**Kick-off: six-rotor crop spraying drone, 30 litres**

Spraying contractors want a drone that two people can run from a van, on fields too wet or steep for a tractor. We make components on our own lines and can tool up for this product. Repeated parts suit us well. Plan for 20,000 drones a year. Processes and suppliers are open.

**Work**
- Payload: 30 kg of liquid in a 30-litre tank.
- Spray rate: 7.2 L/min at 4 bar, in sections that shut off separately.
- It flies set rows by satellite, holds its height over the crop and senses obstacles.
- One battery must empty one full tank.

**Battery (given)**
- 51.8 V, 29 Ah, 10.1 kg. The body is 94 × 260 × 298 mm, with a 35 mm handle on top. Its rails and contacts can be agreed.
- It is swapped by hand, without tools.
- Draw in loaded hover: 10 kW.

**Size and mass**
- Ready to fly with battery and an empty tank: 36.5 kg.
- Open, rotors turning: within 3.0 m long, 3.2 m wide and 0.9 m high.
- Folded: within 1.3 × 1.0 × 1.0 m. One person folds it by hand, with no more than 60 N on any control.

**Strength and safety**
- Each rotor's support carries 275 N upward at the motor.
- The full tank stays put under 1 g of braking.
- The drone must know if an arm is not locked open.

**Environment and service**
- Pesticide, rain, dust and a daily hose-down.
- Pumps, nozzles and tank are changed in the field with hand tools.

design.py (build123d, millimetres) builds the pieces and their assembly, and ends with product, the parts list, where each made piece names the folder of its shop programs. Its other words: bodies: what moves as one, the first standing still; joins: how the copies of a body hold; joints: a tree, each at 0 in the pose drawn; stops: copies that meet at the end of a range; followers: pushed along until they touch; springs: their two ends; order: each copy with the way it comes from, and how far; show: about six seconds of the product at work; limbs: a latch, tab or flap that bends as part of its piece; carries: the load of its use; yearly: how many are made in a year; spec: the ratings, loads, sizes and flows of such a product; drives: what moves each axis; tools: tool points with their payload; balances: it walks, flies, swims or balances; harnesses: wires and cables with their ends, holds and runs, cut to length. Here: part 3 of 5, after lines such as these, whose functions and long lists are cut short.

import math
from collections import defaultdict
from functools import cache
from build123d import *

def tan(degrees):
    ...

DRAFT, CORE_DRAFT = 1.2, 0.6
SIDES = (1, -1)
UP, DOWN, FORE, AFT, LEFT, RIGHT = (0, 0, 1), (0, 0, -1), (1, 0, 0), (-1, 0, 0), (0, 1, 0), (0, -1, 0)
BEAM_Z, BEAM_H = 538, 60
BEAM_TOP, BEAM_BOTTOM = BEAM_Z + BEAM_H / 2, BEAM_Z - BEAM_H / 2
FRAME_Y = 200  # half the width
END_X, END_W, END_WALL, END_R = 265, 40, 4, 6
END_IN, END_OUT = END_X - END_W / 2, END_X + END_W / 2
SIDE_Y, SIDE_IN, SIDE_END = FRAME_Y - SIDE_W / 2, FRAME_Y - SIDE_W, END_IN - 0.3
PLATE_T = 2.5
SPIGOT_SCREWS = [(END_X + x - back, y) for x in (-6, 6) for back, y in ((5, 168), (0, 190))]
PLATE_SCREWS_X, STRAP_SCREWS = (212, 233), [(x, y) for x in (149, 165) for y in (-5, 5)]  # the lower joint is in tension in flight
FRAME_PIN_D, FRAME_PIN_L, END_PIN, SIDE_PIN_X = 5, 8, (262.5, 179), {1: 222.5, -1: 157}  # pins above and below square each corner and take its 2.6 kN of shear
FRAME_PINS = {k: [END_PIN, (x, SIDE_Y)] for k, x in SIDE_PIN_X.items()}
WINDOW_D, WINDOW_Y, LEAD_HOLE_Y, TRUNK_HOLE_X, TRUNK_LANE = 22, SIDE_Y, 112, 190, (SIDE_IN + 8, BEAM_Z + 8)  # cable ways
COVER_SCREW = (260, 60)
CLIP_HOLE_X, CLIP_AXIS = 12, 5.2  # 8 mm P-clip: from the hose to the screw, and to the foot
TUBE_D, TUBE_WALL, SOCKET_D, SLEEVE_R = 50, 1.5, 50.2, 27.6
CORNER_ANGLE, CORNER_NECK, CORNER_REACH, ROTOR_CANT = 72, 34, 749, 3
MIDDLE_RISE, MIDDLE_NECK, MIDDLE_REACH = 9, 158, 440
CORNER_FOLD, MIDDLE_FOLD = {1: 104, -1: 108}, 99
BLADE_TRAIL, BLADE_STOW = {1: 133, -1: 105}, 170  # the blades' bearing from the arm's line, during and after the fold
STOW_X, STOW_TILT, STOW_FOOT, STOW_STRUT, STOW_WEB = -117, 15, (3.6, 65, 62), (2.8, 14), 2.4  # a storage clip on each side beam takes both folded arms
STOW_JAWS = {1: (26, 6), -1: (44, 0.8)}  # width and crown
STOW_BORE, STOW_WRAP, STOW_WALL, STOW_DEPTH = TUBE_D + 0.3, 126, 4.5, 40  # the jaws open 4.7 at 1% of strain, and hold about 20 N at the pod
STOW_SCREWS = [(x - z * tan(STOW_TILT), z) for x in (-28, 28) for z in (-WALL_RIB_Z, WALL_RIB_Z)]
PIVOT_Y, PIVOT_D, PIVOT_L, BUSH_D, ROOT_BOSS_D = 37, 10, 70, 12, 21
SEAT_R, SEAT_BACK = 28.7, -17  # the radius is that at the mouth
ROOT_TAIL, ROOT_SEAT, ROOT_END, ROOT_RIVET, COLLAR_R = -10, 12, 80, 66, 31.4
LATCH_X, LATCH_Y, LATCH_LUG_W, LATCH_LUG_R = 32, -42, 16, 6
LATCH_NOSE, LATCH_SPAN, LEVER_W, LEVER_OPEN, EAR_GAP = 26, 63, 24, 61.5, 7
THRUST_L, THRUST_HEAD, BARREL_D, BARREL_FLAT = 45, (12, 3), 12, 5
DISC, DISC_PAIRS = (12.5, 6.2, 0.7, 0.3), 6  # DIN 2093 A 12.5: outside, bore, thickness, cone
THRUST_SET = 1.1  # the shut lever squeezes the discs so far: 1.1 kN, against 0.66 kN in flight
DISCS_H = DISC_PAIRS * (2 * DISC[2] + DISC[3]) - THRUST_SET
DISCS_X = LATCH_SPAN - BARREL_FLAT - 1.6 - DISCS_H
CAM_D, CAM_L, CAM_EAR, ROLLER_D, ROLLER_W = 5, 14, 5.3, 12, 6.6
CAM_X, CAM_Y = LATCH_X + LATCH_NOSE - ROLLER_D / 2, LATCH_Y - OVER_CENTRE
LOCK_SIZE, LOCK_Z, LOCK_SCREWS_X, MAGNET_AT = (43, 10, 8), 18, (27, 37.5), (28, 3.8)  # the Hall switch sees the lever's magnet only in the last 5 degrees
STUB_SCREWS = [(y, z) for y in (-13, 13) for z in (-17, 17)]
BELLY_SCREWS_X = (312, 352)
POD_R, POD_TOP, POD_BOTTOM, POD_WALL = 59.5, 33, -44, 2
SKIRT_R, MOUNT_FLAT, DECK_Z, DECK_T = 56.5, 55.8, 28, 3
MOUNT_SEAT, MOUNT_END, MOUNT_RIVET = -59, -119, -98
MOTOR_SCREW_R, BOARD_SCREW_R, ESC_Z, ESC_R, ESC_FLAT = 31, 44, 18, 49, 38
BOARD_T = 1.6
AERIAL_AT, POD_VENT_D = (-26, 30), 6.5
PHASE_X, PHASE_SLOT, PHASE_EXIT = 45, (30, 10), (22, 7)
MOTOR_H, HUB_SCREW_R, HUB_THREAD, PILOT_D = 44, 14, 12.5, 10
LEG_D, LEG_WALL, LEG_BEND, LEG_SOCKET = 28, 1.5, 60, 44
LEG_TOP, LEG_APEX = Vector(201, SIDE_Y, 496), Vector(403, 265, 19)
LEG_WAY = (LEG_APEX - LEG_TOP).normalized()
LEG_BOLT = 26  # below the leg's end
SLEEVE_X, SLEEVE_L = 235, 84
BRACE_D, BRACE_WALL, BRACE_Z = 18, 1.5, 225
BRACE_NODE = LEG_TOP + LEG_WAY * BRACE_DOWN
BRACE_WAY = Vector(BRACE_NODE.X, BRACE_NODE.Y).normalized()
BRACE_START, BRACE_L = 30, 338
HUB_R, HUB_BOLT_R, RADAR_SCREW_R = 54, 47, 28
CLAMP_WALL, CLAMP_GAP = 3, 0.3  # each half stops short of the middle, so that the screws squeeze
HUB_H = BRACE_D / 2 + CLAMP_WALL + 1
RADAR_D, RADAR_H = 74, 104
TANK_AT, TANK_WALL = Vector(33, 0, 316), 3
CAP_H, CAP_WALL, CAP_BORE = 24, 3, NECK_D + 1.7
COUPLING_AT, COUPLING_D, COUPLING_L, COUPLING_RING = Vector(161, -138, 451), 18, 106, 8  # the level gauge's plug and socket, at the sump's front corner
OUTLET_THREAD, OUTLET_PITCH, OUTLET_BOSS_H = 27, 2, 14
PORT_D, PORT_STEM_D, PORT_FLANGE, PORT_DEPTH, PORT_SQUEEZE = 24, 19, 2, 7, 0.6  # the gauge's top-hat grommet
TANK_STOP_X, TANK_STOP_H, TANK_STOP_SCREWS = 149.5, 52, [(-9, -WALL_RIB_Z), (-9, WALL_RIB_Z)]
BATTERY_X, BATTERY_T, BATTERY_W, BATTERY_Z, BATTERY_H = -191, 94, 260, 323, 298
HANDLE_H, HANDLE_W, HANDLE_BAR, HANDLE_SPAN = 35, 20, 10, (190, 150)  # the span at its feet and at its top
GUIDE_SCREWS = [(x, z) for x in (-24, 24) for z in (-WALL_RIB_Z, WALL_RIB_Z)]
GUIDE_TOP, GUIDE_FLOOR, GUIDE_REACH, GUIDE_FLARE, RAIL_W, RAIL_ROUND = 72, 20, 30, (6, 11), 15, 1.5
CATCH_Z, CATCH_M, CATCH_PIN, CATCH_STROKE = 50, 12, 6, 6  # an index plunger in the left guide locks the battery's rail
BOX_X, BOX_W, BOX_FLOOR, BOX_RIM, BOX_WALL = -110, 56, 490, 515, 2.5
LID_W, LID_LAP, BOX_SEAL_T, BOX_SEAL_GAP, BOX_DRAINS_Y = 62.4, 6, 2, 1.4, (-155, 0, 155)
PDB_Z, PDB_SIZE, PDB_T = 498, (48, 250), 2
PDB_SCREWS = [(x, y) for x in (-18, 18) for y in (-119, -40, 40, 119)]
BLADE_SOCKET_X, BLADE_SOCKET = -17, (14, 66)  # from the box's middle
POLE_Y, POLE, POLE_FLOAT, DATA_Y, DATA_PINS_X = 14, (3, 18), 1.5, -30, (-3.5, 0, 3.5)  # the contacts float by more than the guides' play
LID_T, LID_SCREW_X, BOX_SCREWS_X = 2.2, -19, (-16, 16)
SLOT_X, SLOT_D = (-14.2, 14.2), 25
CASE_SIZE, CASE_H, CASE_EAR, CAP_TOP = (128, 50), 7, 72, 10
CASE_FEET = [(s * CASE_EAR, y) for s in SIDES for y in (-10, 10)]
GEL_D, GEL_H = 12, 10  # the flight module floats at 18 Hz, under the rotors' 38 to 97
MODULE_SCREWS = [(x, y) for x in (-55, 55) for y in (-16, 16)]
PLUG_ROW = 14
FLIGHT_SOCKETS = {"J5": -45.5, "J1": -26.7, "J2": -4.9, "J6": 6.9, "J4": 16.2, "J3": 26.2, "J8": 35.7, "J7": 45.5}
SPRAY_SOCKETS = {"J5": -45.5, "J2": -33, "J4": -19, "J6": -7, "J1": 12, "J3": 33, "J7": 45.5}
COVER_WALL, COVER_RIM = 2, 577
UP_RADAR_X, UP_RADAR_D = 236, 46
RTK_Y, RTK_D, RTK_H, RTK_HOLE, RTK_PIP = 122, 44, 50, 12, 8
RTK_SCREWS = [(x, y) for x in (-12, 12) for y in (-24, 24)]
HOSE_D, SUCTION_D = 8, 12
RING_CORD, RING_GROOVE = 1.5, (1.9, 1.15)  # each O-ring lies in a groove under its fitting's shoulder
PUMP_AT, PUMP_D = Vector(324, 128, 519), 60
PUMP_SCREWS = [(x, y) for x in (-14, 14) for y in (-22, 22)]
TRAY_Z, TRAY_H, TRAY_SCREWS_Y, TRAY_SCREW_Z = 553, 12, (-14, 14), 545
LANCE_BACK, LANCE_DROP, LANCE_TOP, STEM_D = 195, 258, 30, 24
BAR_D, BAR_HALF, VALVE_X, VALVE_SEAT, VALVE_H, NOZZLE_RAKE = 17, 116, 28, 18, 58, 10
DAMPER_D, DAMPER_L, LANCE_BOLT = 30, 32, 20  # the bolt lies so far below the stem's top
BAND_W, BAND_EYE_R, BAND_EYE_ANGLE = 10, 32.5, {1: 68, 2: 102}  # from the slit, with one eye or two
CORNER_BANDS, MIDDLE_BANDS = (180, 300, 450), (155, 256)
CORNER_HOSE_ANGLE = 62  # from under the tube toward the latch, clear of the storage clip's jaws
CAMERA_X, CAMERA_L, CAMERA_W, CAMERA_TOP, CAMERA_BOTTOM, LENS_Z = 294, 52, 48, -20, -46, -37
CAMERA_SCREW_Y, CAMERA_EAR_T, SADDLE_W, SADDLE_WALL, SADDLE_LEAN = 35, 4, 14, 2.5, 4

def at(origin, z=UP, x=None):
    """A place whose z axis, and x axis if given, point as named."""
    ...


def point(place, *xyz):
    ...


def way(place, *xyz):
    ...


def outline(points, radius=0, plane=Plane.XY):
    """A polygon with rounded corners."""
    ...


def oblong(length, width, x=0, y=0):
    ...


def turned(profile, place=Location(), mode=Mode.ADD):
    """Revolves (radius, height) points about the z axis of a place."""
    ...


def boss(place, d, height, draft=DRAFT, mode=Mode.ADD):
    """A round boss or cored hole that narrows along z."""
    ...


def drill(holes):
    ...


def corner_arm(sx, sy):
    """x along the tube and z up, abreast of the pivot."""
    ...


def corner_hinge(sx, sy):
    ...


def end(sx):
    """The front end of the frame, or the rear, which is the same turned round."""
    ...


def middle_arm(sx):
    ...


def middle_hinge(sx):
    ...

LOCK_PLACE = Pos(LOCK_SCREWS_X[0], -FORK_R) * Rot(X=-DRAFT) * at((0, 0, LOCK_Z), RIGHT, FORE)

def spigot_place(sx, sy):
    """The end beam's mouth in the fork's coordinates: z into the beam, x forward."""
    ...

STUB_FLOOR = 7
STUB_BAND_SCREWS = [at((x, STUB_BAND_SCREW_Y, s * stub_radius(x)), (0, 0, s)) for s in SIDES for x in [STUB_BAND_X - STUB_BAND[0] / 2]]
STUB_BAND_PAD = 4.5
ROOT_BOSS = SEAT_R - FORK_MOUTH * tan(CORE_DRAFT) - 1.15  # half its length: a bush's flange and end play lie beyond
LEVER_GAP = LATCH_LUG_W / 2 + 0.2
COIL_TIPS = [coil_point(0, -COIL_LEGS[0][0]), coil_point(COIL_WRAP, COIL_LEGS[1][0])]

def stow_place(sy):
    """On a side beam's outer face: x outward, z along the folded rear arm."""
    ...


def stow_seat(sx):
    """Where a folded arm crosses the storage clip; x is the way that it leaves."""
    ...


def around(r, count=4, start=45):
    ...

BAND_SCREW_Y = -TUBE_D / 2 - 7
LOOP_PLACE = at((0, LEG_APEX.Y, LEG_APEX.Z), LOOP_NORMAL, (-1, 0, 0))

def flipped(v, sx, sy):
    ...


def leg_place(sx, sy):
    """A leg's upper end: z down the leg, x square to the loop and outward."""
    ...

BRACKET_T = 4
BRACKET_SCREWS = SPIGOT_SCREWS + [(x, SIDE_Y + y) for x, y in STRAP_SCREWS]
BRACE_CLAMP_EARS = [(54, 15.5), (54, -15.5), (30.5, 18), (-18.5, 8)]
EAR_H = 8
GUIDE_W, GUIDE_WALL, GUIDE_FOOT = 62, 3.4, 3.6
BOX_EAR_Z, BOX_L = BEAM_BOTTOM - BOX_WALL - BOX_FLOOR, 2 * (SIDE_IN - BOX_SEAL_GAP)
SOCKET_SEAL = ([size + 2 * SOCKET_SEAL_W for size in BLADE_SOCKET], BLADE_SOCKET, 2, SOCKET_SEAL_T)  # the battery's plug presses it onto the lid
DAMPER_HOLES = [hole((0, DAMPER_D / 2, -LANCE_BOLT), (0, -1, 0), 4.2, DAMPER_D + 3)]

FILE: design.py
def make_lance_damper():
    with BuildPart() as damper:
        with BuildSketch():
            Circle(DAMPER_D / 2)
            Circle(STEM_D / 2, mode=Mode.SUBTRACT)
        extrude(amount=-DAMPER_L)
        drill(DAMPER_HOLES)
    return damper.part


# ---------------------------------------------------------------- standard parts
CAP_HEAD = {3: (5.5, 2.5), 4: (7, 3), 5: (8.5, 4), 6: (10, 5)}  # ISO 4762: head, key
PAN_HEAD = {2.9: (5.5, 2.4), 3.5: (6.6, 2.9), 4.2: (8, 3.5)}  # head, height


def key_socket(z, key, depth):
    with BuildSketch(Plane.XY.offset(z)) as socket:
        RegularPolygon(key / 2, 6, major_radius=False)
    extrude(socket.sketch, -depth, mode=Mode.SUBTRACT)


def make_turned(profile):
    with BuildPart() as piece:
        turned(profile)
    return piece.part


def make_ring(bore, outside, height):
    return make_turned([(bore / 2, 0), (outside / 2, 0), (outside / 2, height), (bore / 2, height)])


def make_cap_screw(m, length):
    head, key = CAP_HEAD[m]
    with BuildPart() as screw:
        turned([(0, -length), (0.4 * m, -length), (m / 2, 0.1 * m - length), (m / 2, 0), (head / 2, 0), (head / 2, 0.9 * m), (head / 2 - 0.1 * m, m), (0, m)])
        key_socket(m, key, 0.55 * m)
    return screw.part


def make_button_screw():
    with BuildPart() as screw:
        turned([(0, -8), (1.5, -8), (1.5, 0), (2.85, 0), (2.6, 0.7), (1.3, 1.65), (0, 1.65)])
        key_socket(1.65, 2, 1)
    return screw.part


def make_tapping_screw(d, length):
    head, high = PAN_HEAD[d]
    with BuildPart() as screw:
        turned([(0, -length), (0.1 * d, -length), (d / 2, 0.8 * d - length), (d / 2, 0), (head / 2, 0), (head / 2, 0.6 * high), (head / 3, high), (0, high)])
        with Locations(Pos(Z=high), Pos(Z=high) * Rot(Z=90)):
            Box(0.55 * head, 0.12 * head, high, mode=Mode.SUBTRACT)
    return screw.part


def make_nut(m, flats, height, collar=0):
    with BuildPart() as nut:
        with BuildSketch():
            RegularPolygon(flats / 2, 6, major_radius=False)
        extrude(amount=height)
        if collar:
            boss(Pos(Z=height), 0.94 * flats, collar, 15)
        boss(Location(), m, height + collar, 0, Mode.SUBTRACT)
    return nut.part


def make_shoulder_screw(d, length, m, thread, head, high):
    neck = m / 2 - 0.8
    with BuildPart() as screw:
        turned([(0, -thread), (m / 2, -thread), (m / 2, -2.7), (neck, -2.7), (neck, 0), (d / 2 - 0.3, 0), (d / 2 - 0.02, 0.3), (d / 2 - 0.02, length), (head / 2, length), (head / 2, length + high), (0, length + high)])
        key_socket(length + high, d / 2, 0.6 * high)
    return screw.part


def make_pivot_bush():
    return make_turned([(5.02, 1), (9, 1), (9, 0), (BUSH_D / 2, 0), (BUSH_D / 2, -8.2), (BUSH_D / 2 - 0.4, -9), (5.02, -9)])


def make_pin(d, length):
    return make_turned([(0, 0), (0.4 * d, 0), (d / 2, 0.1 * d), (d / 2, length - 0.1 * d), (0.4 * d, length), (0, length)])


def make_plunger_body():
    r = CATCH_M / 2
    with BuildPart() as body:
        turned([(0, -GUIDE_FLOOR), (r - 0.9, -GUIDE_FLOOR), (r, 0.9 - GUIDE_FLOOR), (r, 0), (0, 0)])
        with BuildSketch():
            RegularPolygon(7, 6, major_radius=False)
        extrude(amount=7)
        Cylinder(CATCH_PIN / 2 + 0.03, 3 * GUIDE_FLOOR, mode=Mode.SUBTRACT)
    return body.part


def make_plunger_pin():
    r, tip = CATCH_PIN / 2, -GUIDE_FLOOR - CATCH_STROKE
    return make_turned([(0, tip), (r - 0.5, tip), (r, tip + 0.5), (r, 7.3), (7.8, 7.3), (8, 15), (12.5, 21.5), (12.5, 24.5), (7, 30), (0, 31.3)])


def make_thrust_screw():
    """The origin is the middle of the head's hardened face."""
    r, high = THRUST_HEAD[0] / 2, THRUST_HEAD[1]
    with BuildPart() as screw:
        turned([(0, 0), (r - 0.3, 0), (r, 0.3), (r, high), (3, high), (3, high + THRUST_L), (0, high + THRUST_L)])
        key_socket(high + THRUST_L, 3, 3.5)
    return screw.part


def make_disc_springs():
    """Nested pairs, stacked face to face, as they sit with the lever shut."""
    outer, inner, pair, step = DISC[0] / 2, DISC[1] / 2, 2 * DISC[2], DISCS_H / DISC_PAIRS
    with BuildPart() as stack:
        for k in range(DISC_PAIRS):
            cone = [(outer, 0), (outer, pair), (inner + 0.3, step), (inner, step), (inner, step - pair), (outer - 0.3, 0)]
            turned([(r, k * step + (z if k % 2 else step - z)) for r, z in cone])
    return stack.part


def make_spring_pin():
    r = FRAME_PIN_D / 2
    with BuildPart() as pin:
        turned([(r - 1, 0), (r - 0.3, 0), (r, 0.9), (r, FRAME_PIN_L - 0.9), (r - 0.3, FRAME_PIN_L), (r - 1, FRAME_PIN_L)])
        extrude(outline(oblong(r, 0.5, r)), FRAME_PIN_L, mode=Mode.SUBTRACT)
    return pin.part


def make_o_ring(bore):
    with BuildPart() as ring:
        Torus((bore + RING_CORD) / 2, RING_CORD / 2)
    return ring.part


def ring_groove(thread):
    """(radius, height) points from a fitting's thread out to its shoulder."""
    r, (wide, deep) = thread / 2, RING_GROOVE
    return [(r, deep), (r + wide, deep), (r + wide, 0)]


def make_gel_mount():
    r = GEL_D / 2
    return make_turned([(0, -END_WALL), (2, -END_WALL), (2, 0), (r, 0), (r, 1), (r - 1.5, GEL_H / 2), (r, GEL_H - 1), (r, GEL_H), (2, GEL_H), (2, GEL_H - 6), (0, GEL_H - 6)])


def make_pod_vent():
    r = POD_VENT_D / 2
    return make_turned([(2.2, -4), (r - 0.4, -4), (r + 0.3, -POD_WALL - 0.4), (r, -POD_WALL), (r, 0), (5, 0), (4.5, 1.5), (0, 1.5), (0, 0.5), (2.2, 0.5)])


def make_blind_rivet():
    grip = SLEEVE_R - TUBE_D / 2 + TUBE_WALL
    return make_turned([(0, 1.7), (1.5, 1.7), (4.2, 0.6), (4.2, 0), (2, 0), (2, -grip), (2.9, -grip - 1), (2.1, -grip - 4), (0, -grip - 4)])


def make_snap_bush(d, wall):
    r = d / 2
    with BuildPart() as bush:
        turned([(r - 0.4, 0.8), (r + 1.5, 0.8), (r + 1.5, 0), (r, 0), (r, -wall), (r + 0.35, -wall - 0.2), (r - 0.3, -wall - 1.5), (r - 0.9, -wall - 0.9), (r - 0.9, 0.3)])
        for size in ((2 * d, 1), (1, 2 * d)):  # four fingers
            extrude(outline(oblong(*size)), -wall - 2, mode=Mode.SUBTRACT)
    return bush.part


def make_port_grommet():
    r, bore = (PORT_D + PORT_SQUEEZE) / 2, (PORT_STEM_D - PORT_SQUEEZE) / 2
    return make_turned([(bore, PORT_FLANGE), (16, PORT_FLANGE), (16, 0), (r, 0), (r, -TANK_WALL), (r + 0.5, -TANK_WALL - 0.3), (r - 0.8, -PORT_DEPTH), (bore, -PORT_DEPTH)])


def make_p_clip():
    with BuildPart() as clip:
        with BuildSketch(Plane.XZ):
            Rectangle(17, 2.4, align=Align.MIN)
            with Locations((0, CLIP_AXIS)):
                Circle(CLIP_AXIS)
                Circle(HOSE_D / 2, mode=Mode.SUBTRACT)
        extrude(amount=5, both=True)
        boss(Pos(X=CLIP_HOLE_X), 4.4, 3, 0, Mode.SUBTRACT)
    return clip.part


UNION_L = 18


def make_hose_union():
    with BuildPart() as union:
        turned([(0, -7), (5, -7), *ring_groove(10), (7.8, 0), (7.8, 3), (6, 3), (6, UNION_L), (0, UNION_L)])
        with BuildSketch(Plane.XY.offset(6)):
            RegularPolygon(6.5, 6, major_radius=False)
        extrude(amount=UNION_L - 8)
        Cylinder(2.5, 3 * UNION_L, mode=Mode.SUBTRACT)
    return union.part


# ---------------------------------------------------------------- bought units
STATOR_R, STACK_Z, STACK_H, BELL_R, SHAFT_D = 50, 9, 18, 55, 12
MOTOR_BEARINGS_Z, MOTOR_LEAD = (2, 21), at((PHASE_X, 0, -DECK_T - 1), DOWN, RIGHT)


def make_motor_base():
    with BuildPart() as base:
        turned([(14, 0), (38, 0), (38, 6), (30, 6), (30, STACK_Z + STACK_H), (17, STACK_Z + STACK_H), (17, 29), (14, 29), (14, 21), (12.5, 21), (12.5, 10), (14, 10)])
        with BuildSketch():
            with PolarLocations(22, 8, 22.5):
                Circle(5)
        extrude(amount=30, mode=Mode.SUBTRACT)
        for x, y in around(MOTOR_SCREW_R):
            boss(Pos(x, y), 9, 8.5, 0)
            boss(Pos(x, y), 5, 8.5, 0, Mode.SUBTRACT)
    return base.part


def make_motor_stator():
    low, high = STACK_Z, STACK_Z + STACK_H
    with BuildPart() as stator:
        turned([(30, low), (38.5, low), (39, low - 2.5), (48, low - 2.5), (STATOR_R, low), (STATOR_R, high), (48, high + 1.5), (37, high + 1.5), (36, high), (30, high)])
        with PolarLocations(45, 36):
            Box(14, 1.4, 70, mode=Mode.SUBTRACT)
        extrude(outline(oblong(*PHASE_EXIT), 3, Plane(MOTOR_LEAD)), -11.5)  # the leads' potted exit
    return stator.part


def make_motor_bell():
    r = SHAFT_D / 2
    with BuildPart() as bell:
        shaft = [(0, -1), (8, -1), (8, 1.95), (r - 0.02, 1.95), (r - 0.02, 29.05), (8, 29.05), (8, 30)]
        top = [(BELL_R, 30), (BELL_R - 2.5, 32), (24, 32), (20, MOTOR_H), (PILOT_D / 2, MOTOR_H), (PILOT_D / 2, MOTOR_H + 18), (PILOT_D / 2 - 1, MOTOR_H + 19), (0, MOTOR_H + 19)]
        turned([*shaft, (BELL_R - 2, 30), (BELL_R - 2, 6), (BELL_R, 6), *top])
        with BuildSketch(Plane.XY.offset(29.5)):
            with PolarLocations(40, 12):
                RectangleRounded(18, 10, 3)
        extrude(amount=4, mode=Mode.SUBTRACT)
        for x, y in around(HUB_SCREW_R):
            boss(Pos(x, y, MOTOR_H), 5, -HUB_THREAD, 0, Mode.SUBTRACT)
    return bell.part


def make_motor_magnets():
    with BuildPart() as magnets:
        turned(oblong(BELL_R - STATOR_R - 2.5, STACK_H, (BELL_R + STATOR_R - 1.5) / 2, STACK_Z + STACK_H / 2))
        with PolarLocations(STATOR_R, 42):
            Box(4.6, 1.2, 70, mode=Mode.SUBTRACT)
    return magnets.part


PUMP_AXIS = at((0, 0, 0), (0, 1, 0))
PUMP_OUTLET, PUMP_INLET, PUMP_LEAD = Pos(0, -54, 44), at((0, -66, -39), (0, -1, 0)), at((0, 4, -36), (0, -1, 0))


def make_pump_body():
    r, top = PUMP_D / 2, TRAY_Z - PUMP_AT.Z
    with BuildPart() as pump:
        turned([(0, 50), (r - 3, 50), (r, 47), (r, 4), (r + 1.5, 4), (r + 1.5, -2), (r, -2), (r, -28), (r + 1.5, -28), (r + 1.5, -36), (4.05, -36), (4.05, 4), (15.5, 4), (15.5, 42), (0, 42)], PUMP_AXIS)
        for x, y in PUMP_SCREWS:
            boss(Pos(x, y, top), 11, -14, 0)
            boss(Pos(x, y, top), 4, -10, 0, Mode.SUBTRACT)
        for s in SIDES:  # tie screws in ribs along the middle of the body
            boss(at((s * r, -29, 0), LEFT), 7, 39, 0)
            boss(at((s * r, 10, 0), LEFT), 5.5, 3, 0)
        turned(oblong(2, 1, r + 1.5, -32), PUMP_AXIS, Mode.SUBTRACT)  # seam of the gear case
        with Locations((0, 22, -r - 3)):  # the lead's potted gland
            Box(24, 36, 18)
        turned([(11, -36), (26, -36), (26, -58), (20, -66), (0, -66), (0, -50), (11, -50)], PUMP_AXIS)
        for x, z in around(25, 6, 0):
            boss(at((x, -36, z), (0, -1, 0)), 9, 28)
            boss(at((x, -64, z), (0, -1, 0)), 5.5, 2.5, 0)
        turned([(0, 0), (6.5, 0), (6.5, -10), (5, -10), (5, -13), (7, -13), (7, -26), (0, -26)], PUMP_OUTLET)
        turned([(0, 0), (8, 0), (8, -5), (6.5, -5), (6.5, -19), (0, -19)], PUMP_INLET)
        boss(Pos(0, -54, -39), 12, 18, 0)
        boss(PUMP_OUTLET, 5, -83, 0, Mode.SUBTRACT)  # plungers and check valves
        boss(PUMP_INLET, 7, -16, 0, Mode.SUBTRACT)
        boss(at((0, -43, 0), DOWN), 3, 28, 0, Mode.SUBTRACT)  # weep hole
    return pump.part


def make_pump_shaft():
    with BuildPart() as shaft:
        turned([(0, 41.9), (15, 41.9), (15, 4.1), (4, 4.1), (4, -40), (0, -40)], PUMP_AXIS)
        boss(at((1.5, -38, 0), (0, -1, 0)), 17, 10, 0)
    return shaft.part


METER_AT = Vector(sum(BELLY_SCREWS_X) / 2, 0, BEAM_BOTTOM)
METER_OUT = {s: at((PUMP_AT.X - METER_AT.X, s * 30, PUMP_AT.Z + PUMP_INLET.position.Z - METER_AT.Z), (0, s, 0)) for s in SIDES}
METER_IN, METER_LEAD = at((2, -32, -50), (0, -1, 0)), at((-15, 0, -44), (-1, 0, 0))


def make_flow_meter():
    with BuildPart() as meter:
        extrude(outline(oblong(30, 40), 5), -60)
        extrude(outline(oblong(52, 14), 5), -COVER_WALL)
        for x in BELLY_SCREWS_X:
            boss(Pos(X=x - METER_AT.X), 4.5, -4, 0, Mode.SUBTRACT)
        for port in (METER_IN, *METER_OUT.values()):
            boss(port, 13, -16, 0)
        for port in (METER_IN, *METER_OUT.values()):
            boss(port, 7, -26, 0, Mode.SUBTRACT)
        with Locations((-3, 0, -39)):
            Box(19, 18, 32, mode=Mode.SUBTRACT)
    return meter.part


VALVE_LEAD = at((0, 10, 44))


def make_valve():
    return make_turned([(2.5, -7.5), (6, -7.5), *ring_groove(12), (11, 0), (11, 8), (13, 10), (13, 43), (12.5, 44), (5, 44), (5, 48), (6.5, 48), (6.5, VALVE_H), (2.5, VALVE_H)])


NOZZLE_AXIS = at((0, 0, 14), (1, 0, 0))


def make_nozzle_body():
    with BuildPart() as nozzle:
        turned([(0, -8), (7, -8), *ring_groove(14), (10, 0), (10, 2.5), (9, 3), (9, 14), (0, 14)])
        turned([(0, -11), (10, -11), (10, 10), (7, 13), (7, 20), (0, 20)], NOZZLE_AXIS)
        boss(Pos(Z=-8), 6, 25, 0, Mode.SUBTRACT)
        boss(NOZZLE_AXIS, 5, -12, 0, Mode.SUBTRACT)
    return nozzle.part


def make_nozzle_cap():
    with BuildPart() as cap:
        turned([(0, -11), (11.5, -11), (11.5, -21), (7, -23), (5, -27), (0, -27)], NOZZLE_AXIS)
        with Locations((-16, 0, 14)):
            Box(9, 4, 34)
        boss(NOZZLE_AXIS, 5, -25, 0, Mode.SUBTRACT)
        with Locations((-27, 0, 14)):  # the fan's slit
            Box(6, 1.2, 12, mode=Mode.SUBTRACT)
    return cap.part


SOCKET_TOP = BEAM_TOP + 5.5
BLADES_X = BOX_X + BLADE_SOCKET_X - BATTERY_X

def make_battery():
    ledge, rail, side = BEAM_Z + GUIDE_TOP - BATTERY_Z - 0.1, SIDE_IN - GUIDE_FLOOR - 0.4, BATTERY_W / 2 - 2
    with BuildPart() as pack:
        extrude(outline(oblong(BATTERY_T, BATTERY_W), 12), BATTERY_H)
        chamfer(pack.edges().group_by(Axis.Z)[0] + pack.edges().group_by(Axis.Z)[-1], 6)
        with BuildSketch(Plane.XY.offset(BATTERY_H - 54)):  # the head's seam
            RectangleRounded(BATTERY_T + 2, BATTERY_W + 2, 13)
            RectangleRounded(BATTERY_T - 2, BATTERY_W - 2, 11, mode=Mode.SUBTRACT)
        extrude(amount=1.5, mode=Mode.SUBTRACT)
        rails = extrude(outline([(-side, 8), (side, 8), (rail, 68), (rail, ledge), (-rail, ledge), (-rail, 68)], plane=Plane.YZ), RAIL_W / 2, both=True, mode=Mode.PRIVATE)  # the ramp pushes the catch back
        add(rails & extrude(outline(oblong(RAIL_W, 2 * rail), RAIL_ROUND), ledge, mode=Mode.PRIVATE))
        boss(at((0, rail, BEAM_Z + CATCH_Z - BATTERY_Z), RIGHT), CATCH_PIN + 1, CATCH_STROKE + 1, 0, Mode.SUBTRACT)
        extrude(outline([(-160, ledge), (160, ledge), (160, ledge + 7), (side - 8, BATTERY_H), (8 - side, BATTERY_H), (-160, ledge + 7)], plane=Plane.YZ), 22, both=True)
        with Locations(*[(s * BATTERY_T / 2, y, 120) for s in SIDES for y in range(-100, 101, 25)]):  # cooling grooves
            Box(4, 10, 180, mode=Mode.SUBTRACT)
        nose, sole = BLADES_X + 13, SOCKET_TOP - BATTERY_Z + 0.3  # the plug
        extrude(outline([(0, sole), (nose, sole), (nose, sole + 30), (BATTERY_T / 2, BATTERY_H), (0, BATTERY_H)], plane=Plane.XZ), SOCKET_SEAL[0][1] / 2, both=True)
        with Locations(*[(BLADES_X, s * POLE_Y, SOCKET_TOP - BATTERY_Z - 8) for s in SIDES]):
            Box(*POLE, 20)
        for x in DATA_PINS_X:  # the bus, and a pin that tells the pack that it is seated; they meet last
            boss(Pos(BLADES_X + x, DATA_Y, SOCKET_TOP - BATTERY_Z + 1), 1.5, -6, 0)
        with BuildSketch(Plane.YZ):  # handle
            for less, mode in ((0, Mode.ADD), (HANDLE_BAR, Mode.SUBTRACT)):
                half = [(HANDLE_SPAN[0] / 2 - less, BATTERY_H - 35 + less), (HANDLE_SPAN[1] / 2 - less, BATTERY_H + HANDLE_H - less)]
                add(outline(half + [(-y, z) for y, z in half[::-1]], 20 - less), mode=mode)
        handle = extrude(amount=HANDLE_W / 2, both=True, mode=Mode.PRIVATE)
        add(handle.fillet(3, handle.edges().group_by(Axis.X)[0] + handle.edges().group_by(Axis.X)[-1]))
        boss(Pos(-30, -90, BATTERY_H), 14, 1.5)  # power button
    return pack.part


SOCKET_H, SOCKET_WELL, SOCKET_EAR_T = SOCKET_TOP - PDB_Z - PDB_T, 24, 3
SOCKET_SCREWS = [(x, y) for x, y in PDB_SCREWS if x < 0 and abs(y) < BLADE_SOCKET[1]]


def make_blade_socket():
    """Its ears are screwed through the board into the tray, so that no load reaches the solder."""
    top = Plane.XY.offset(SOCKET_H)
    with BuildPart() as socket:
        extrude(outline(oblong(*BLADE_SOCKET), 2), SOCKET_H)
        for x, y in SOCKET_SCREWS:
            extrude(outline(oblong(8, 12, x - BLADE_SOCKET_X, 0.95 * y), 2), SOCKET_EAR_T)
            boss(Pos(x - BLADE_SOCKET_X, y), 3.2, SOCKET_EAR_T, 0, Mode.SUBTRACT)
        for s in SIDES:
            wide, long = (size + 2 * POLE_FLOAT for size in POLE)
            extrude(outline(oblong(wide + 1, long, 0, s * POLE_Y), plane=top), -SOCKET_WELL, mode=Mode.SUBTRACT)
            extrude(outline(oblong(wide + 4, long + 3, 0, s * POLE_Y), plane=top), -2.6, taper=30, mode=Mode.SUBTRACT)
        for x in DATA_PINS_X:
            turned([(0, 0), (1.6, 0), (0.75, -1.5), (0.75, -7), (0, -7)], Pos(x, DATA_Y, SOCKET_H), Mode.SUBTRACT)
    return socket.part


def make_socket_contact():
    """A sprung fork that stands in the socket's well and follows the blade."""
    grip = POLE[0] / 2 - 0.02
    half = [(3, 0), (grip + 0.8, 14), (grip + 0.8, 18), (3.3, 21), (2.5, 21), (grip, 18), (grip, 14), (2.2, 0.8)]
    with BuildPart() as contact:
        extrude(outline(half + [(-x, z) for x, z in half[::-1]], plane=Plane.XZ), POLE[1] / 2 + 1, both=True)
    return contact.part


RADAR_LEAD = at((RADAR_D / 2, 0, -10), (1, 0, 0))


def make_radar():
    r = RADAR_D / 2
    with BuildPart() as radar:
        turned([(0, 0), (r, 0), (r, -20), (r - 1, -21), (r, -22), (r - 1, -RADAR_H), (0, -RADAR_H)])
        fillet(radar.edges().sort_by(Axis.Z)[0], 9)
        for x, y in around(RADAR_SCREW_R, 4, 0):
            boss(Pos(x, y), 4, -12, 0, Mode.SUBTRACT)
    return radar.part


RADIO_H = 22
RADIO_SMA = {(x, s): at((x - UP_RADAR_X, s * 46, 11), (0, s, 0)) for x in (213, 227) for s in SIDES}
RADIO_LEAD, UP_RADAR_LEAD = at((4, 46, 11), LEFT), at((0, -UP_RADAR_D / 2, 8), (0, -1, 0))


def make_radio():
    with BuildPart() as radio:
        extrude(outline(oblong(62, 92), 4), RADIO_H)
        extrude(outline(oblong(14, 134, COVER_SCREW[0] - UP_RADAR_X), 5), 3)
        for s in SIDES:
            boss(Pos(COVER_SCREW[0] - UP_RADAR_X, s * COVER_SCREW[1]), 4.5, 3, 0, Mode.SUBTRACT)
        with Locations(*[(0, s * y, RADIO_H) for s in SIDES for y in (28, 34, 40)]):
            Box(52, 3, 6, mode=Mode.SUBTRACT)
        boss(Pos(Z=RADIO_H), 8, -12, 0, Mode.SUBTRACT)
    return radio.part


def make_up_radar():
    r = UP_RADAR_D / 2
    return make_turned([(0, -10), (4, -10), (4, 0), (r, 0), (r, 46), (r - 3, 49), (0, 49)])


RTK_LEAD, AERIAL_LEAD = at((0, 0, -16), DOWN), Pos(Z=7)


def make_rtk_antenna():
    r = (RTK_D - 5.6) / 2
    with BuildPart() as antenna:
        turned([(0, -16), (r - 16 * tan(CORE_DRAFT), -16), (r, 0), (22, 0), (21, 26), (0, 26)])
        fillet(antenna.edges().sort_by(Axis.Z)[-1], 12)
        for s in SIDES:
            turned([(0, -1), (1.95, -1), (1.95, 0), (1.2, 0.5), (0, 0.5)], at((s * r, 0, -RTK_PIP), (s, 0, 0)))
    return antenna.part


def make_aerial():
    return make_turned([(0, 7), (3, 7), (3, 0), (6, 0), (6, -10), (4.5, -14), (4, -90), (2.5, -92), (0, -92)])


CAMERA_LEAD = at((CAMERA_L / 2, 17, -28), FORE)


def make_camera():
    """A flat case, hollowed on top for the tube, with an ear on each side."""
    half = CAMERA_L / 2
    with BuildPart() as camera:
        extrude(outline([(-half, CAMERA_TOP), (half, CAMERA_TOP), (half, CAMERA_BOTTOM), (14 - half, CAMERA_BOTTOM), (-half, CAMERA_TOP - 12)], plane=Plane.XZ), CAMERA_W / 2, both=True)
        fillet(camera.edges().filter_by_position(Axis.Z, CAMERA_BOTTOM, CAMERA_TOP - 1), 3)
        extrude(outline(oblong(SADDLE_W, 2 * CAMERA_SCREW_Y + 11), 5, Plane.XY.offset(CAMERA_TOP)), -CAMERA_EAR_T)
        boss(at((-CAMERA_L, 0, 0), FORE), TUBE_D, 2 * CAMERA_L, 0, Mode.SUBTRACT)
        boss(at((half, 0, LENS_Z), FORE), 11.5, 5)
        for s in SIDES:
            boss(at((half, s * 14, LENS_Z - 1), FORE), 9, 2)  # spotlight
            boss(Pos(0, s * CAMERA_SCREW_Y, CAMERA_TOP), 3.9, -CAMERA_EAR_T, 0, Mode.SUBTRACT)
    return camera.part


LOCK_LEAD = at((-5, 0, LOCK_SIZE[2] / 2), AFT)


def make_lock_sensor():
    """The Hall element lies in its nose, beside the lever's cheek."""
    with BuildPart() as sensor:
        extrude(outline(oblong(*LOCK_SIZE[:2], LOCK_SIZE[0] / 2 + LOCK_LEAD.position.X), 2), LOCK_SIZE[2])
        for x in LOCK_SCREWS_X:
            boss(Pos(X=x - LOCK_SCREWS_X[0]), 3.2, LOCK_SIZE[2], 0, Mode.SUBTRACT)
    return sensor.part


GAUGE_LEAD = at((17, 0, 5), (1, 0, 0))


def make_level_gauge():
    r, barb = PORT_STEM_D / 2, -PORT_FLANGE - PORT_DEPTH
    return make_turned([(0, 12), (14, 12), (17, 9), (17, 0), (r, 0), (r, barb), (r + 0.5, barb), (r - 0.5, barb - 4), (4, -16), (4, -330), (9, -330), (9, -360), (4, -360), (4, -372), (0, -372)])


# M12 A-coded, IEC 61076-2-101; the origin is the middle of the lock ring
PLUG_LEAD, SOCKET_LEAD = Pos(Z=COUPLING_L / 2), at((0, 22, (COUPLING_D - COUPLING_L) / 2), LEFT)


def make_gauge_plug():
    r, ring, top = COUPLING_D / 2, COUPLING_RING / 2, COUPLING_L / 2
    return make_turned([(0, -ring), (6, -ring), (6, ring), (r - 1, ring), (r, ring + 1), (r, top - 2), (r - 2, top), (0, top)])


def make_gauge_socket():
    r, ring, foot = COUPLING_D / 2, -COUPLING_RING / 2, -COUPLING_L / 2
    with BuildPart() as socket:
        turned([(0, ring), (r - 1, ring), (r, ring - 1), (r, foot + 1), (r - 1, foot), (0, foot)])
        turned([(0, 0), (4, 0), (6, -8), (6, -SOCKET_LEAD.position.Y), (0, -SOCKET_LEAD.position.Y)], SOCKET_LEAD)
    return socket.part


OUTLET_PORT, OUTLET_STUB = at((0, -38, 15), RIGHT), 11


def make_outlet_boss():
    r = OUTLET_THREAD / 2
    return make_turned([(r, 0), (24, 0), (24, -3), (18, -5), (18, -OUTLET_BOSS_H), (r, -OUTLET_BOSS_H)])


def make_tank_outlet():
    """It screws out from below with its filter, which drains the tank."""
    r, cage = OUTLET_THREAD / 2, PORT_D / 2 - 1
    with BuildPart() as outlet:
        turned([(0, -80), (cage, -80), (cage, -OUTLET_STUB), (r, -OUTLET_STUB), *ring_groove(OUTLET_THREAD), (19, 0), (19, 7), (12, 7), (12, 24), (0, 24)])
        boss(OUTLET_PORT, 13, -34, 0)
        boss(at((0, -24, 15), FORE), 8, 12, 0)
        extrude(outline(oblong(22, 5, -24, 15), 2, Plane.YZ.offset(12)), 6)  # the shut-off cock's wing
        boss(OUTLET_PORT, 8, -38, 0, Mode.SUBTRACT)
        boss(Pos(Z=21), 18, -98, 0, Mode.SUBTRACT)
        with Locations(*[Pos(Z=-44) * Rot(Z=a) for a in (0, 60, 120)]):
            Box(30, 6, 62, mode=Mode.SUBTRACT)
    return outlet.part


def make_vent():
    return make_turned([(1.5, -6), (5.5, -6), (6.35, -3.5), (6, -CAP_WALL), (6, 0), (11, 0), (11, 4), (8, 6), (0, 6), (0, 4), (1.5, 4)])


# ---------------------------------------------------------------- layout, in the order of assembly
PLACES, WHERE, BODIES = defaultdict(list), {}, defaultdict(list, frame=[])
JOINS, JOINTS, STOPS, SPRINGS, FOLLOWERS, LIMBS, DRIVES, ORDER = ([] for _ in range(8))
FLIP = Rot(X=180)
END_NAME, SIDE_NAME = {1: "front", -1: "rear"}, {1: "left", -1: "right"}
CORNERS = [(sx, sy) for sx in SIDES for sy in SIDES]
# Machine screws in tapped holes are set with thread lock; those with nuts have locknuts.
# Each arm: its rotor's hand, and the bearing of the blades as they stand. Three turn each way, and each corner rotor's cant aids its yaw torque
ARMS = {(1, 0): (1, -42), (1, 1): (-1, 34), (-1, 1): (1, -42), (-1, 0): (-1, -37), (-1, -1): (-1, 117), (1, -1): (1, -13)}
FITTED = {}  # the copies that joins and harnesses refer to


def arm_name(sx, sy):
    return END_NAME[sx] + (f" {SIDE_NAME[sy]}" if sy else "")


def new_copy(piece, place, body):
    PLACES[piece].append(place)
    name = f"{piece}-{len(PLACES[piece])}"
    WHERE[name] = place
    BODIES[body].append(name)
    return name


def fit(piece, place, come=UP, travel=60, steps=ORDER, body="frame", join=None):
    """Places a copy, and lists the step that brings it in along one of its own directions."""
    name = new_copy(piece, place, body)
    steps.append({"put": [name], "from": tuple(way(place, *come)), "travel": travel} if steps else {"put": [name]})
    if join:
        JOINS.append([name, *join])
    return name


def fit_unit(parts, come, travel=60, steps=ORDER):
    """The parts (piece, place, body) of one bought unit go in together."""
    names = [new_copy(*part) for part in parts]
    steps.append({"put": names, "from": tuple(come), "travel": travel})
    return names


def fit_group(name, parts, come, travel, steps=ORDER):
    steps.extend([{"group": name, "steps": parts}, {"put": [f"@{name}"], "from": tuple(come), "travel": travel}])


def fit_sealed(pieces, place, thread, travel=20, steps=ORDER, body="frame"):
    """A fitting is screwed in with its O-ring on."""
    names = [new_copy(piece, place, body) for piece in pieces]
    parts = [{"put": names}]
    fit(f"O-ring {thread}", place * Pos(Z=RING_GROOVE[1] / 2), DOWN, travel, parts, body)
    fit_group(names[0], parts, way(place, *UP), travel, steps)
    return names[0]


def cross_bolt(middle, grip, length, **where):
    """An M4 screw and locknut along z, about the middle of what they grip."""
    fit(f"Screw M4x{length}", middle * Pos(Z=grip / 2), travel=length + 5, **where)
    fit("Locknut M4", middle * FLIP * Pos(Z=grip / 2), travel=15, **where)


def hinge(name, on, moves, place, **more):
    JOINTS.append({"name": name, "type": "hinge", "on": on, "moves": moves, "at": tuple(place.position), "axis": tuple(way(place, *UP)), **more})


def slide(name, on, place, span, **more):
    hinge(name, on, name, place, type="slide", range=span, **more)


def stops(joint, *ends):
    STOPS.extend({"joint": joint, "at": value, "between": [a, b]} for value, a, b in ends)


def spring(copy, *ends):
    SPRINGS.append({"copy": copy, **{key: [body, tuple(spot)] for key, (body, spot) in zip(("from", "to"), ends)}})


def pin_corner(plate, sx, sy, k):
    """Pins a corner plate (k = 1) or a leg bracket (k = -1) to both beams."""
    for (x, y), beam in zip(FRAME_PINS[k], (FITTED["beam", sx], FITTED["side", sy])):
        pin = fit("Spring pin", at((sx * x, sy * y, BEAM_Z + k * (BEAM_H / 2 - END_WALL)), (0, 0, k), LEFT), travel=20, join=(plate, "press"))
        JOINS.append([pin, beam, "press"])


def join_corner(sx, sy):
    pin_corner(FITTED["plate", sx, sy], sx, sy, 1)
    for x in PLATE_SCREWS_X:
        fit("Screw M4x8", Pos(sx * x, sy * SIDE_Y, BEAM_TOP + PLATE_T))


def lay_frame_end(sx, steps):
    beam = FITTED["beam", sx] = fit("End beam", end(sx) * Pos(END_X, 0, BEAM_Z), steps=steps)
    FITTED["fork", sx, 0] = stub = fit("Middle stub", middle_hinge(sx), steps=(parts := []))
    FITTED["stub band", sx] = fit("Stub band", middle_hinge(sx), AFT, 140, parts)
    for screw in STUB_BAND_SCREWS:
        fit("Button screw M3x8", middle_hinge(sx) * screw * Pos(Z=STUB_BAND_PAD), travel=20, steps=parts)
    fit_group(stub, parts, way(middle_hinge(sx), *FORE), 60, steps)
    for y, z in STUB_SCREWS:
        fit("Screw M6x12", end(sx) * at((END_OUT - END_WALL, y, BEAM_Z + z), AFT), steps=steps)
    FITTED["fold grommet", sx, 0] = fit("Cable grommet", end(sx) * at((END_OUT + STUB_FLOOR, 0, BEAM_Z), FORE), travel=220, steps=steps, join=(stub, "press"))
    for sy in SIDES:
        place = corner_hinge(sx, sy)
        fork = FITTED["fork", sx, sy] = fit(f"Fork {arm_name(sx, sy)}", place, way(spigot_place(sx, sy), *DOWN), steps=steps, join=(beam, "glue"))
        FITTED["fold grommet", sx, sy] = fit("Cable grommet", place * at((SEAT_BACK, 0, 0), FORE), travel=80, steps=steps, join=(fork, "press"))
        corner = Pos(sx * END_X, sy * FRAME_Y, BEAM_TOP) * end(sx)
        FITTED["plate", sx, sy] = fit("Corner plate", corner if sx == sy else corner * Pos(Z=PLATE_T) * FLIP, (0, -1, sx * sy), steps=steps)
        for x, y in SPIGOT_SCREWS:
            fit("Screw M4x12", Pos(sx * x, sy * y, BEAM_TOP + PLATE_T), steps=steps)
    ways = [at((sx * END_IN, sy * y, BEAM_Z), (-sx, 0, 0)) for sy in SIDES for y in ((WINDOW_Y, LEAD_HOLE_Y) if sx > 0 else (WINDOW_Y,))]
    for place in ways if sx > 0 else ways + [at((-END_X, -LEAD_HOLE_Y, BEAM_BOTTOM), DOWN)]:
        fit("Snap bush 22", place, travel=20, steps=steps, join=(beam, "snap"))


def lay_frame():
    lay_frame_end(-1, ORDER)
    for sy in SIDES:
        steps = []
        beam = FITTED["side", sy] = fit(f"Side beam {SIDE_NAME[sy]}", Pos(0, sy * SIDE_Y, BEAM_Z), steps=steps)
        for x in (*(BOX_X + x for x in SLOT_X), TRUNK_HOLE_X):
            fit("Snap bush 25", at((x, sy * SIDE_IN, BEAM_Z), (0, -sy, 0)), travel=20, steps=steps, join=(beam, "snap"))
        fit("Box end seal", at((BOX_X, sy * SIDE_IN, BEAM_Z), (0, -sy, 0), FORE), travel=20, steps=steps, join=(beam, "glue"))
        fit_group(f"{SIDE_NAME[sy]} beam", steps, FORE, 80)
        join_corner(-1, sy)
    lay_frame_end(1, steps := [])
    fit_group("front end", steps, FORE, 80)
    for sy in SIDES:
        join_corner(1, sy)


def lay_landing_gear():
    for sy in SIDES:
        steps = []
        loop = FITTED["loop", sy] = fit("Skid loop", end(sy) * LOOP_PLACE, steps=steps)
        for sx in SIDES:
            sleeve = new_copy("Skid sleeve", at((sx * SLEEVE_X, sy * LEG_APEX.Y, LEG_APEX.Z), FORE), "frame")
            steps.append({"put": [sleeve], "along": loop})
            JOINS.append([sleeve, loop, "press"])
        for sx in SIDES:
            FITTED["bracket", sx] = fit("Leg bracket A" if sx == sy else "Leg bracket B", leg_place(sx, sy), DOWN, steps=steps)
            cross_bolt(leg_place(sx, sy) * at((0, 0, LEG_BOLT), FORE), LEG_D + 7.1, 45, steps=steps)
        fit_group(f"{SIDE_NAME[sy]} skid", steps, DOWN, 40)
        for sx in SIDES:
            pin_corner(FITTED["bracket", sx], sx, sy, -1)
            for x, y in BRACKET_SCREWS:
                fit("Screw M4x14" if x > END_IN else "Screw M4x10", at((sx * x, sy * y, BEAM_BOTTOM - BRACKET_T), DOWN), travel=20)
    for sx, sy in CORNERS:
        inward = flipped(BRACE_WAY, -sx, -sy)
        node = at(flipped(BRACE_NODE, sx, sy), inward.cross(flipped(LEG_WAY, sx, sy)) * -1, inward)
        fit("Brace clamp B", node * FLIP, travel=30)
        place = at(inward * -BRACE_START + Vector(0, 0, BRACE_Z), UP, inward * -1)
        brace = FITTED["brace", sx, sy] = fit("Brace", place, way(place.inverse() * node, *UP), 12)
        half = fit("Brace clamp A", node, travel=30, join=(brace, "clamp"))
        JOINS.append([half, FITTED["loop", sy], "clamp"])
        for x, y in BRACE_CLAMP_EARS:
            fit("Tapping screw 3.5x16", node * Pos(x, y, EAR_H), travel=25)
        cross_bolt(node, LEG_D + 2 * CLAMP_WALL + 2, 45)
    hub = Pos(Z=BRACE_Z)
    fit("Brace hub", hub, travel=30)
    fit("Brace hub", hub * FLIP, travel=30)
    for sx, sy in CORNERS:
        cross_bolt(hub * Pos(flipped(BRACE_WAY, sx, sy) * HUB_BOLT_R), 2 * HUB_H, 35)
    FITTED["radar"] = fit("Radar", hub * Pos(Z=-HUB_H), DOWN, 30)
    for x, y in around(RADAR_SCREW_R, 4, 0):
        fit("Screw M4x35", hub * Pos(x, y, HUB_H))


MODULES = {
    "Flight": (at((END_IN - GEL_H, 0, BEAM_Z), AFT, RIGHT), FLIGHT_SOCKETS),
    "Spray": (at((-END_X, 0, BEAM_BOTTOM), DOWN, RIGHT), SPRAY_SOCKETS),
}


def lay_module(name):
    place = MODULES[name][0]
    for x, y in CASE_FEET if name == "Flight" else ():
        fit("Gel mount", place * Pos(x, y, -GEL_H), travel=20)
    fit("Module case", place, travel=30)
    for x, y in CASE_FEET:
        fit("Screw M4x8", place * Pos(x, y, 3))
    FITTED[f"{name} board"] = fit(f"{name} board", place * Pos(Z=CASE_H), travel=30)
    fit("Case gasket", place * Pos(Z=CASE_H), travel=30)
    FITTED["cap", name] = fit("Module cap", place * Pos(Z=CASE_H), travel=30)
    for x, y in MODULE_SCREWS:
        fit("Screw M3x16", place * Pos(x, y, CASE_H + CAP_TOP))


def lay_boot(name):
    """It slides down the leads once they are plugged in."""
    FITTED["boot", name] = fit(f"{name} plug boot", MODULES[name][0] * Pos(0, PLUG_ROW, CASE_H + CAP_TOP), travel=12, join=(FITTED["cap", name], "press"))


def lay_storage_clip(sy):
    place = stow_place(sy)
    clip = fit("Storage clip", place, FORE, 20)
    for x, z in STOW_SCREWS:
        fit("Screw M4x8", at((STOW_X + x, sy * (FRAME_Y + STOW_FOOT[0] - 0.24), BEAM_Z + z), (0, sy, 0)), travel=20)
    for sx, (width, _) in STOW_JAWS.items():
        for s, jaw in zip(SIDES, ("upper", "lower")):
            name, root = f"{arm_name(sx, sy)} {jaw} jaw", point(stow_seat(sx), 2.5 - STOW_DEPTH, s * (STOW_BORE + STOW_WALL) / 2, 0)
            box = [(root.X, root.Y - 16, -width), (root.X + STOW_DEPTH + 30, root.Y + 16, width)]
            LIMBS.append({"name": name, "of": clip, "box": box, "at": tuple(point(place, *root)), "axis": tuple(way(place, 0, 0, s)), "range": [0, 5.8]})
            FOLLOWERS.append({"joint": name, "between": [name, FITTED["tube", sx, sy]], "toward": -1})


def lay_battery_bay():
    for sy in SIDES:
        guide = at((BATTERY_X, sy * SIDE_IN, BEAM_Z), (0, -sy, 0), (sy, 0, 0))
        FITTED["guide"] = fit("Battery guide", guide, travel=20)
        for x, y in GUIDE_SCREWS:
            fit("Screw M4x8", guide * Pos(x, y, GUIDE_FOOT))
        if sy > 0:
            knob = guide * at((0, CATCH_Z, 0), DOWN)
            _, FITTED["catch"] = fit_unit([("Index plunger body", knob, "frame"), ("Index plunger pin", knob, "battery catch")], way(knob, *UP), 40)
            slide("battery catch", "frame", knob, [0, CATCH_STROKE])
        fit("Tank stop", stop := at((TANK_STOP_X, sy * SIDE_IN, BEAM_Z), (0, 0, -sy), FORE), LEFT, 20)
        for x, z in TANK_STOP_SCREWS:
            fit("Screw M4x8", stop * at((x, 3.4, z), LEFT))


def lay_electronics():
    box = fit("Power box", Pos(BOX_X, 0, BOX_FLOOR), DOWN, 90)
    for s in SIDES:
        for x in BOX_SCREWS_X:
            fit("Screw M4x8", at((BOX_X + x, s * SIDE_Y, BEAM_BOTTOM - BOX_WALL), DOWN), travel=20)
        wall = Pos(BOX_X, 0, BOX_FLOOR + BOX_EAR_Z) * end(s) * Pos(X=BOX_W / 2) * Rot(Y=-CORE_DRAFT)
        fit("Box lap seal", wall * at((0, 0, BOX_RIM - LID_LAP / 2 - wall.position.Z), FORE, LEFT), travel=20, join=(box, "glue"))
    board = Pos(BOX_X, 0, PDB_Z)
    FITTED["pdb"] = fit("Distribution board", board, steps=(steps := []))
    socket = board * Pos(BLADE_SOCKET_X, 0, PDB_T)
    contacts = [("Socket contact", socket * Pos(0, s * POLE_Y, SOCKET_H - SOCKET_WELL), "frame") for s in SIDES]
    JOINS.append([fit_unit([("Battery socket", socket, "frame"), *contacts], UP, steps=steps)[0], FITTED["pdb"], "solder"])
    fit_group("distribution board", steps, UP, 90)
    for x, y in PDB_SCREWS:
        ear = (x, y) in SOCKET_SCREWS
        fit("Tapping screw 2.9x13" if ear else "Tapping screw 2.9x9.5", board * Pos(x, y, PDB_T + ear * SOCKET_EAR_T), travel=90)
    for name in MODULES:
        lay_module(name)
    FITTED["radio"] = fit("Radio module", Pos(UP_RADAR_X, 0, BEAM_TOP))
    FITTED["up radar"] = fit("Upward radar", Pos(UP_RADAR_X, 0, BEAM_TOP + RADIO_H))
    for sy in SIDES:
        fit("Screw M4x8", Pos(COVER_SCREW[0], sy * COVER_SCREW[1], BEAM_TOP + 3))
        foot = Pos(-END_X, sy * RTK_Y, BEAM_TOP + PLATE_T)
        fit("Snap bush 12", foot, travel=20, join=(FITTED["beam", -1], "snap"))
        socket = fit("Antenna socket", foot)
        for x, y in RTK_SCREWS:
            fit("Screw M4x10", foot * Pos(x, y, 3))
        FITTED["rtk", sy] = fit("Satellite antenna", foot * Pos(Z=RTK_H), join=(socket, "snap"))


def arm_places(sx, sy):
    """The arm's frame with its rotor's cant, its hinge's frame, its pod's frame, and its reach."""
    if not sy:
        return middle_arm(sx), middle_hinge(sx), middle_arm(sx) * Pos(X=MIDDLE_REACH), MIDDLE_REACH
    canted = corner_arm(sx, sy) * Rot(X=-sx * sy * ROTOR_CANT)
    return canted, corner_hinge(sx, sy), canted * Pos(X=CORNER_REACH), CORNER_REACH


def tube_roll(sx, sy):
    """The angle between the root's rivets and the pod's."""
    arm, fold, _, _ = arm_places(sx, sy)
    axis = way(arm.inverse() * fold, *UP)
    return round(math.degrees(math.atan2(axis.Z, axis.Y))) % 180


def lay_arm(sx, sy):
    name, (arm, fold, pod, _) = arm_name(sx, sy), arm_places(sx, sy)
    fork, on = FITTED["fork", sx, sy], {"steps": [], "body": f"{name} arm"}
    tube = FITTED["tube", sx, sy] = fit(f"Arm tube {name}" if sy else "Arm tube middle", arm * Pos(X=ROOT_SEAT), **on)
    FITTED["bands", sx, sy] = []
    for x in CORNER_BANDS if sy else MIDDLE_BANDS:
        place = arm * at((x, 0, 0), FORE, LEFT) * Rot(Z=-BAND_EYE_ANGLE[1] - sx * sy * CORNER_HOSE_ANGLE if sy else 0)
        FITTED["bands", sx, sy].append(fit("Hose band" if sy else "Twin hose band", place, travel=700, join=(tube, "clamp"), **on))
        fit("Tapping screw 2.9x13", place * at((5, BAND_SCREW_Y, 0), FORE), travel=20, **on)
    root = fit("Arm root", fold, AFT, 90, join=(tube, "glue"), **on)
    mount = FITTED["mount", sx, sy] = fit("Motor mount", pod, steps=(steps := []), body=on["body"])
    FITTED["pod grommet", sx, sy] = fit("Cable grommet", pod * at((MOUNT_SEAT, 0, 0), AFT), UP, 80, steps, on["body"], (mount, "press"))
    fit_group(mount, steps, way(pod, *FORE), 80, on["steps"])
    JOINS.append([mount, tube, "glue"])
    cam = fold * Pos(CAM_X, CAM_Y)
    roller = fit("Cam roller", cam * Pos(Z=-ROLLER_W / 2), RIGHT, 30, on["steps"], f"{name} roller")
    fit("Cam pin", cam * Pos(Z=-CAM_L / 2), travel=30, join=(root, "press"), **on)
    for s in SIDES:
        fit("Pivot bush", fold * at((0, PIVOT_Y, s * ROOT_BOSS), (0, 0, s)), travel=20, join=(root, "press"), **on)
        fit("Blind rivet", fold * at((ROOT_RIVET, 0, s * SLEEVE_R), (0, 0, s)), travel=20, join=(tube, "stake"), **on)
        fit("Blind rivet", pod * at((MOUNT_RIVET, s * SLEEVE_R, 0), (0, s, 0)), travel=20, join=(tube, "stake"), **on)
    fit_group(f"{name} arm", on["steps"], way(fold, *FORE), 80)

    pivot = fold * Pos(Y=PIVOT_Y)
    nut_face = (pivot if way(pivot, *UP).Z > -0.5 else pivot * FLIP) * Pos(Z=PIVOT_L / 2)
    fit("Pivot bolt", nut_face * FLIP, travel=90)
    fit("Washer M8", nut_face, travel=20)
    fit("Locknut M8", nut_face * Pos(Z=1.6), travel=20)

    thrust = lay_latch(sx, sy, roller)
    FITTED["lock", sx, sy] = fit("Lock sensor", fold * LOCK_PLACE, travel=20)
    for x in LOCK_SCREWS_X:
        fit("Screw M3x16", fold * LOCK_PLACE * Pos(x - LOCK_SCREWS_X[0], 0, LOCK_SIZE[2]), travel=20)

    # The latch holds the arm open. Folded, a corner arm snaps into the storage clip, and a middle arm hangs
    swing = CORNER_FOLD[sx] if sy else MIDDLE_FOLD
    hinge(f"{name} fold", "frame", f"{name} arm", pivot, range=[0, swing], holds_by=[thrust, roller], after=before_folding(sx, sy))
    hinge(f"{name} roller", f"{name} arm", f"{name} roller", cam)
    stops(f"{name} fold", (0, root, fork), (swing, root, fork))


def lay_latch(sx, sy, roller):
    """The discs press the nut, and with it the screw's head, onto the root's roller."""
    name, fork, pin = arm_name(sx, sy), FITTED["fork", sx, sy], arm_places(sx, sy)[1] * Pos(LATCH_X, LATCH_Y)
    body, plunger, steps = f"{name} lever", f"{name} thrust screw", []
    along = lambda x, toward=FORE: pin * at((x, 0, 0), toward, UP)
    lever = fit("Latch lever", pin, steps=steps, body=body)
    fit("Lock magnet", pin * Pos(*MAGNET_AT, LEVER_GAP + 0.4), UP, 20, steps, body, (lever, "glue"))
    fit("Latch barrel", pin * Pos(X=LATCH_SPAN), UP, 40, steps, body, (lever, "press"))
    fit("Washer M6", along(DISCS_X + DISCS_H), RIGHT, 30, steps, body)
    discs = fit("Disc springs", along(DISCS_X), RIGHT, 30, steps, body)
    nut = fit("Locknut M6", along(DISCS_X, AFT), LEFT, 30, steps, plunger)
    thrust = fit("Thrust screw", along(LATCH_NOSE), DOWN, 90, steps, plunger)
    coil = fit("Latch spring", pin, RIGHT, 30)
    fit_group(f"{name} latch", steps, way(pin, *RIGHT), 40)
    fit("Latch pin", pin * Pos(Z=-LEVER_W / 2), travel=30, join=(fork, "press"))
    hinge(f"{name} latch", "frame", body, pin * FLIP, range=[0, LEVER_OPEN], holds_by=[thrust, roller])
    stops(f"{name} latch", (0, lever, FITTED["tube", sx, sy]), (LEVER_OPEN, lever, fork))
    slide(plunger, body, along(LATCH_NOSE), [-THRUST_SET, DISC_PAIRS * DISC[3] - THRUST_SET])
    stops(plunger, (-THRUST_SET, nut, lever))
    FOLLOWERS.append({"joint": plunger, "between": [thrust, roller], "toward": -1})
    spring(discs, (plunger, along(DISCS_X).position), (body, along(DISCS_X + DISCS_H).position))
    spring(coil, ("frame", point(pin, *COIL_TIPS[1])), (body, point(pin, *COIL_TIPS[0])))
    return thrust


def rotor_angle(sx, sy):
    """From the arm's line to the blades' line."""
    out = way(arm_places(sx, sy)[0], *FORE)
    return round(ARMS[sx, sy][1] - math.degrees(math.atan2(out.Y, out.X)))


def stowed(sx, sy):
    """Latch open, on a middle arm the clamp across it, and on a corner arm both blades swung to trail behind the fold."""
    name, angle = arm_name(sx, sy), rotor_angle(sx, sy)
    if not sy:
        return {f"{name} latch": LEVER_OPEN, f"{name} rotor": (90 - angle) % 360}
    return {f"{name} latch": LEVER_OPEN, f"{name} rotor": (-sx * sy * BLADE_TRAIL[sx] - 90 - angle) % 360, f"{name} blade 1": 90, f"{name} blade 2": -90}


def packed(sx, sy):
    """Once the arm is folded, its blades are laid along it."""
    name = arm_name(sx, sy)
    turn = -sx * sy * (BLADE_STOW - BLADE_TRAIL[sx])
    return {f"{name} rotor": stowed(sx, sy)[f"{name} rotor"] + turn, f"{name} blade 1": 90, f"{name} blade 2": -90}


def before_folding(sx, sy):
    """A rear arm folds over the front one, which goes first."""
    if sx < 0 and sy:
        return {**stowed(1, sy), f"{arm_name(1, sy)} fold": CORNER_FOLD[1], **stowed(sx, sy)}
    return stowed(sx, sy)


def lay_pod(sx, sy):
    name, pod = arm_name(sx, sy), arm_places(sx, sy)[2]
    arm, rotor = f"{name} arm", f"{name} rotor"
    seat = pod * Pos(Z=DECK_Z)
    spun = seat * Rot(Z=rotor_angle(sx, sy))
    fit("Phase grommet", seat * Pos(X=PHASE_X) * Rot(Z=90), travel=20, body=arm, join=(FITTED["mount", sx, sy], "press"))
    fixed = [("Motor base", seat, arm), ("Motor stator", seat, arm), *(("Motor bearing", seat * Pos(Z=z), arm) for z in MOTOR_BEARINGS_Z)]
    motor = fit_unit([*fixed, ("Motor magnets", spun, rotor), ("Motor bell", spun, rotor)], way(pod, *UP))
    FITTED["stator", sx, sy] = motor[1]
    for x, y in around(MOTOR_SCREW_R):
        fit("Screw M5x10", pod * at((x, y, DECK_Z - DECK_T), DOWN), body=arm)
    fit("Thermal pad", pod * Pos(Z=ESC_Z), DOWN, body=arm, join=(FITTED["mount", sx, sy], "glue"))  # it sticks by its own tack
    FITTED["esc", sx, sy] = fit("Speed controller", pod * Pos(Z=ESC_Z) * FLIP, body=arm)
    for x, y in around(BOARD_SCREW_R):
        FITTED["controller", sx, sy] = fit("Screw M3x8", pod * at((x, y, ESC_Z - BOARD_T), DOWN), body=arm)
    FITTED["seal", sx, sy] = fit("Corner pod seal" if sy else "Middle pod seal", pod, DOWN, body=arm, join=(FITTED["mount", sx, sy], "glue"))
    hinge(rotor, arm, rotor, seat)
    DRIVES.append({"joint": rotor, "by": [motor[1], motor[-1]], "rated": 6, "peak": 10, "speed": 3000 * 6, "brake": False})
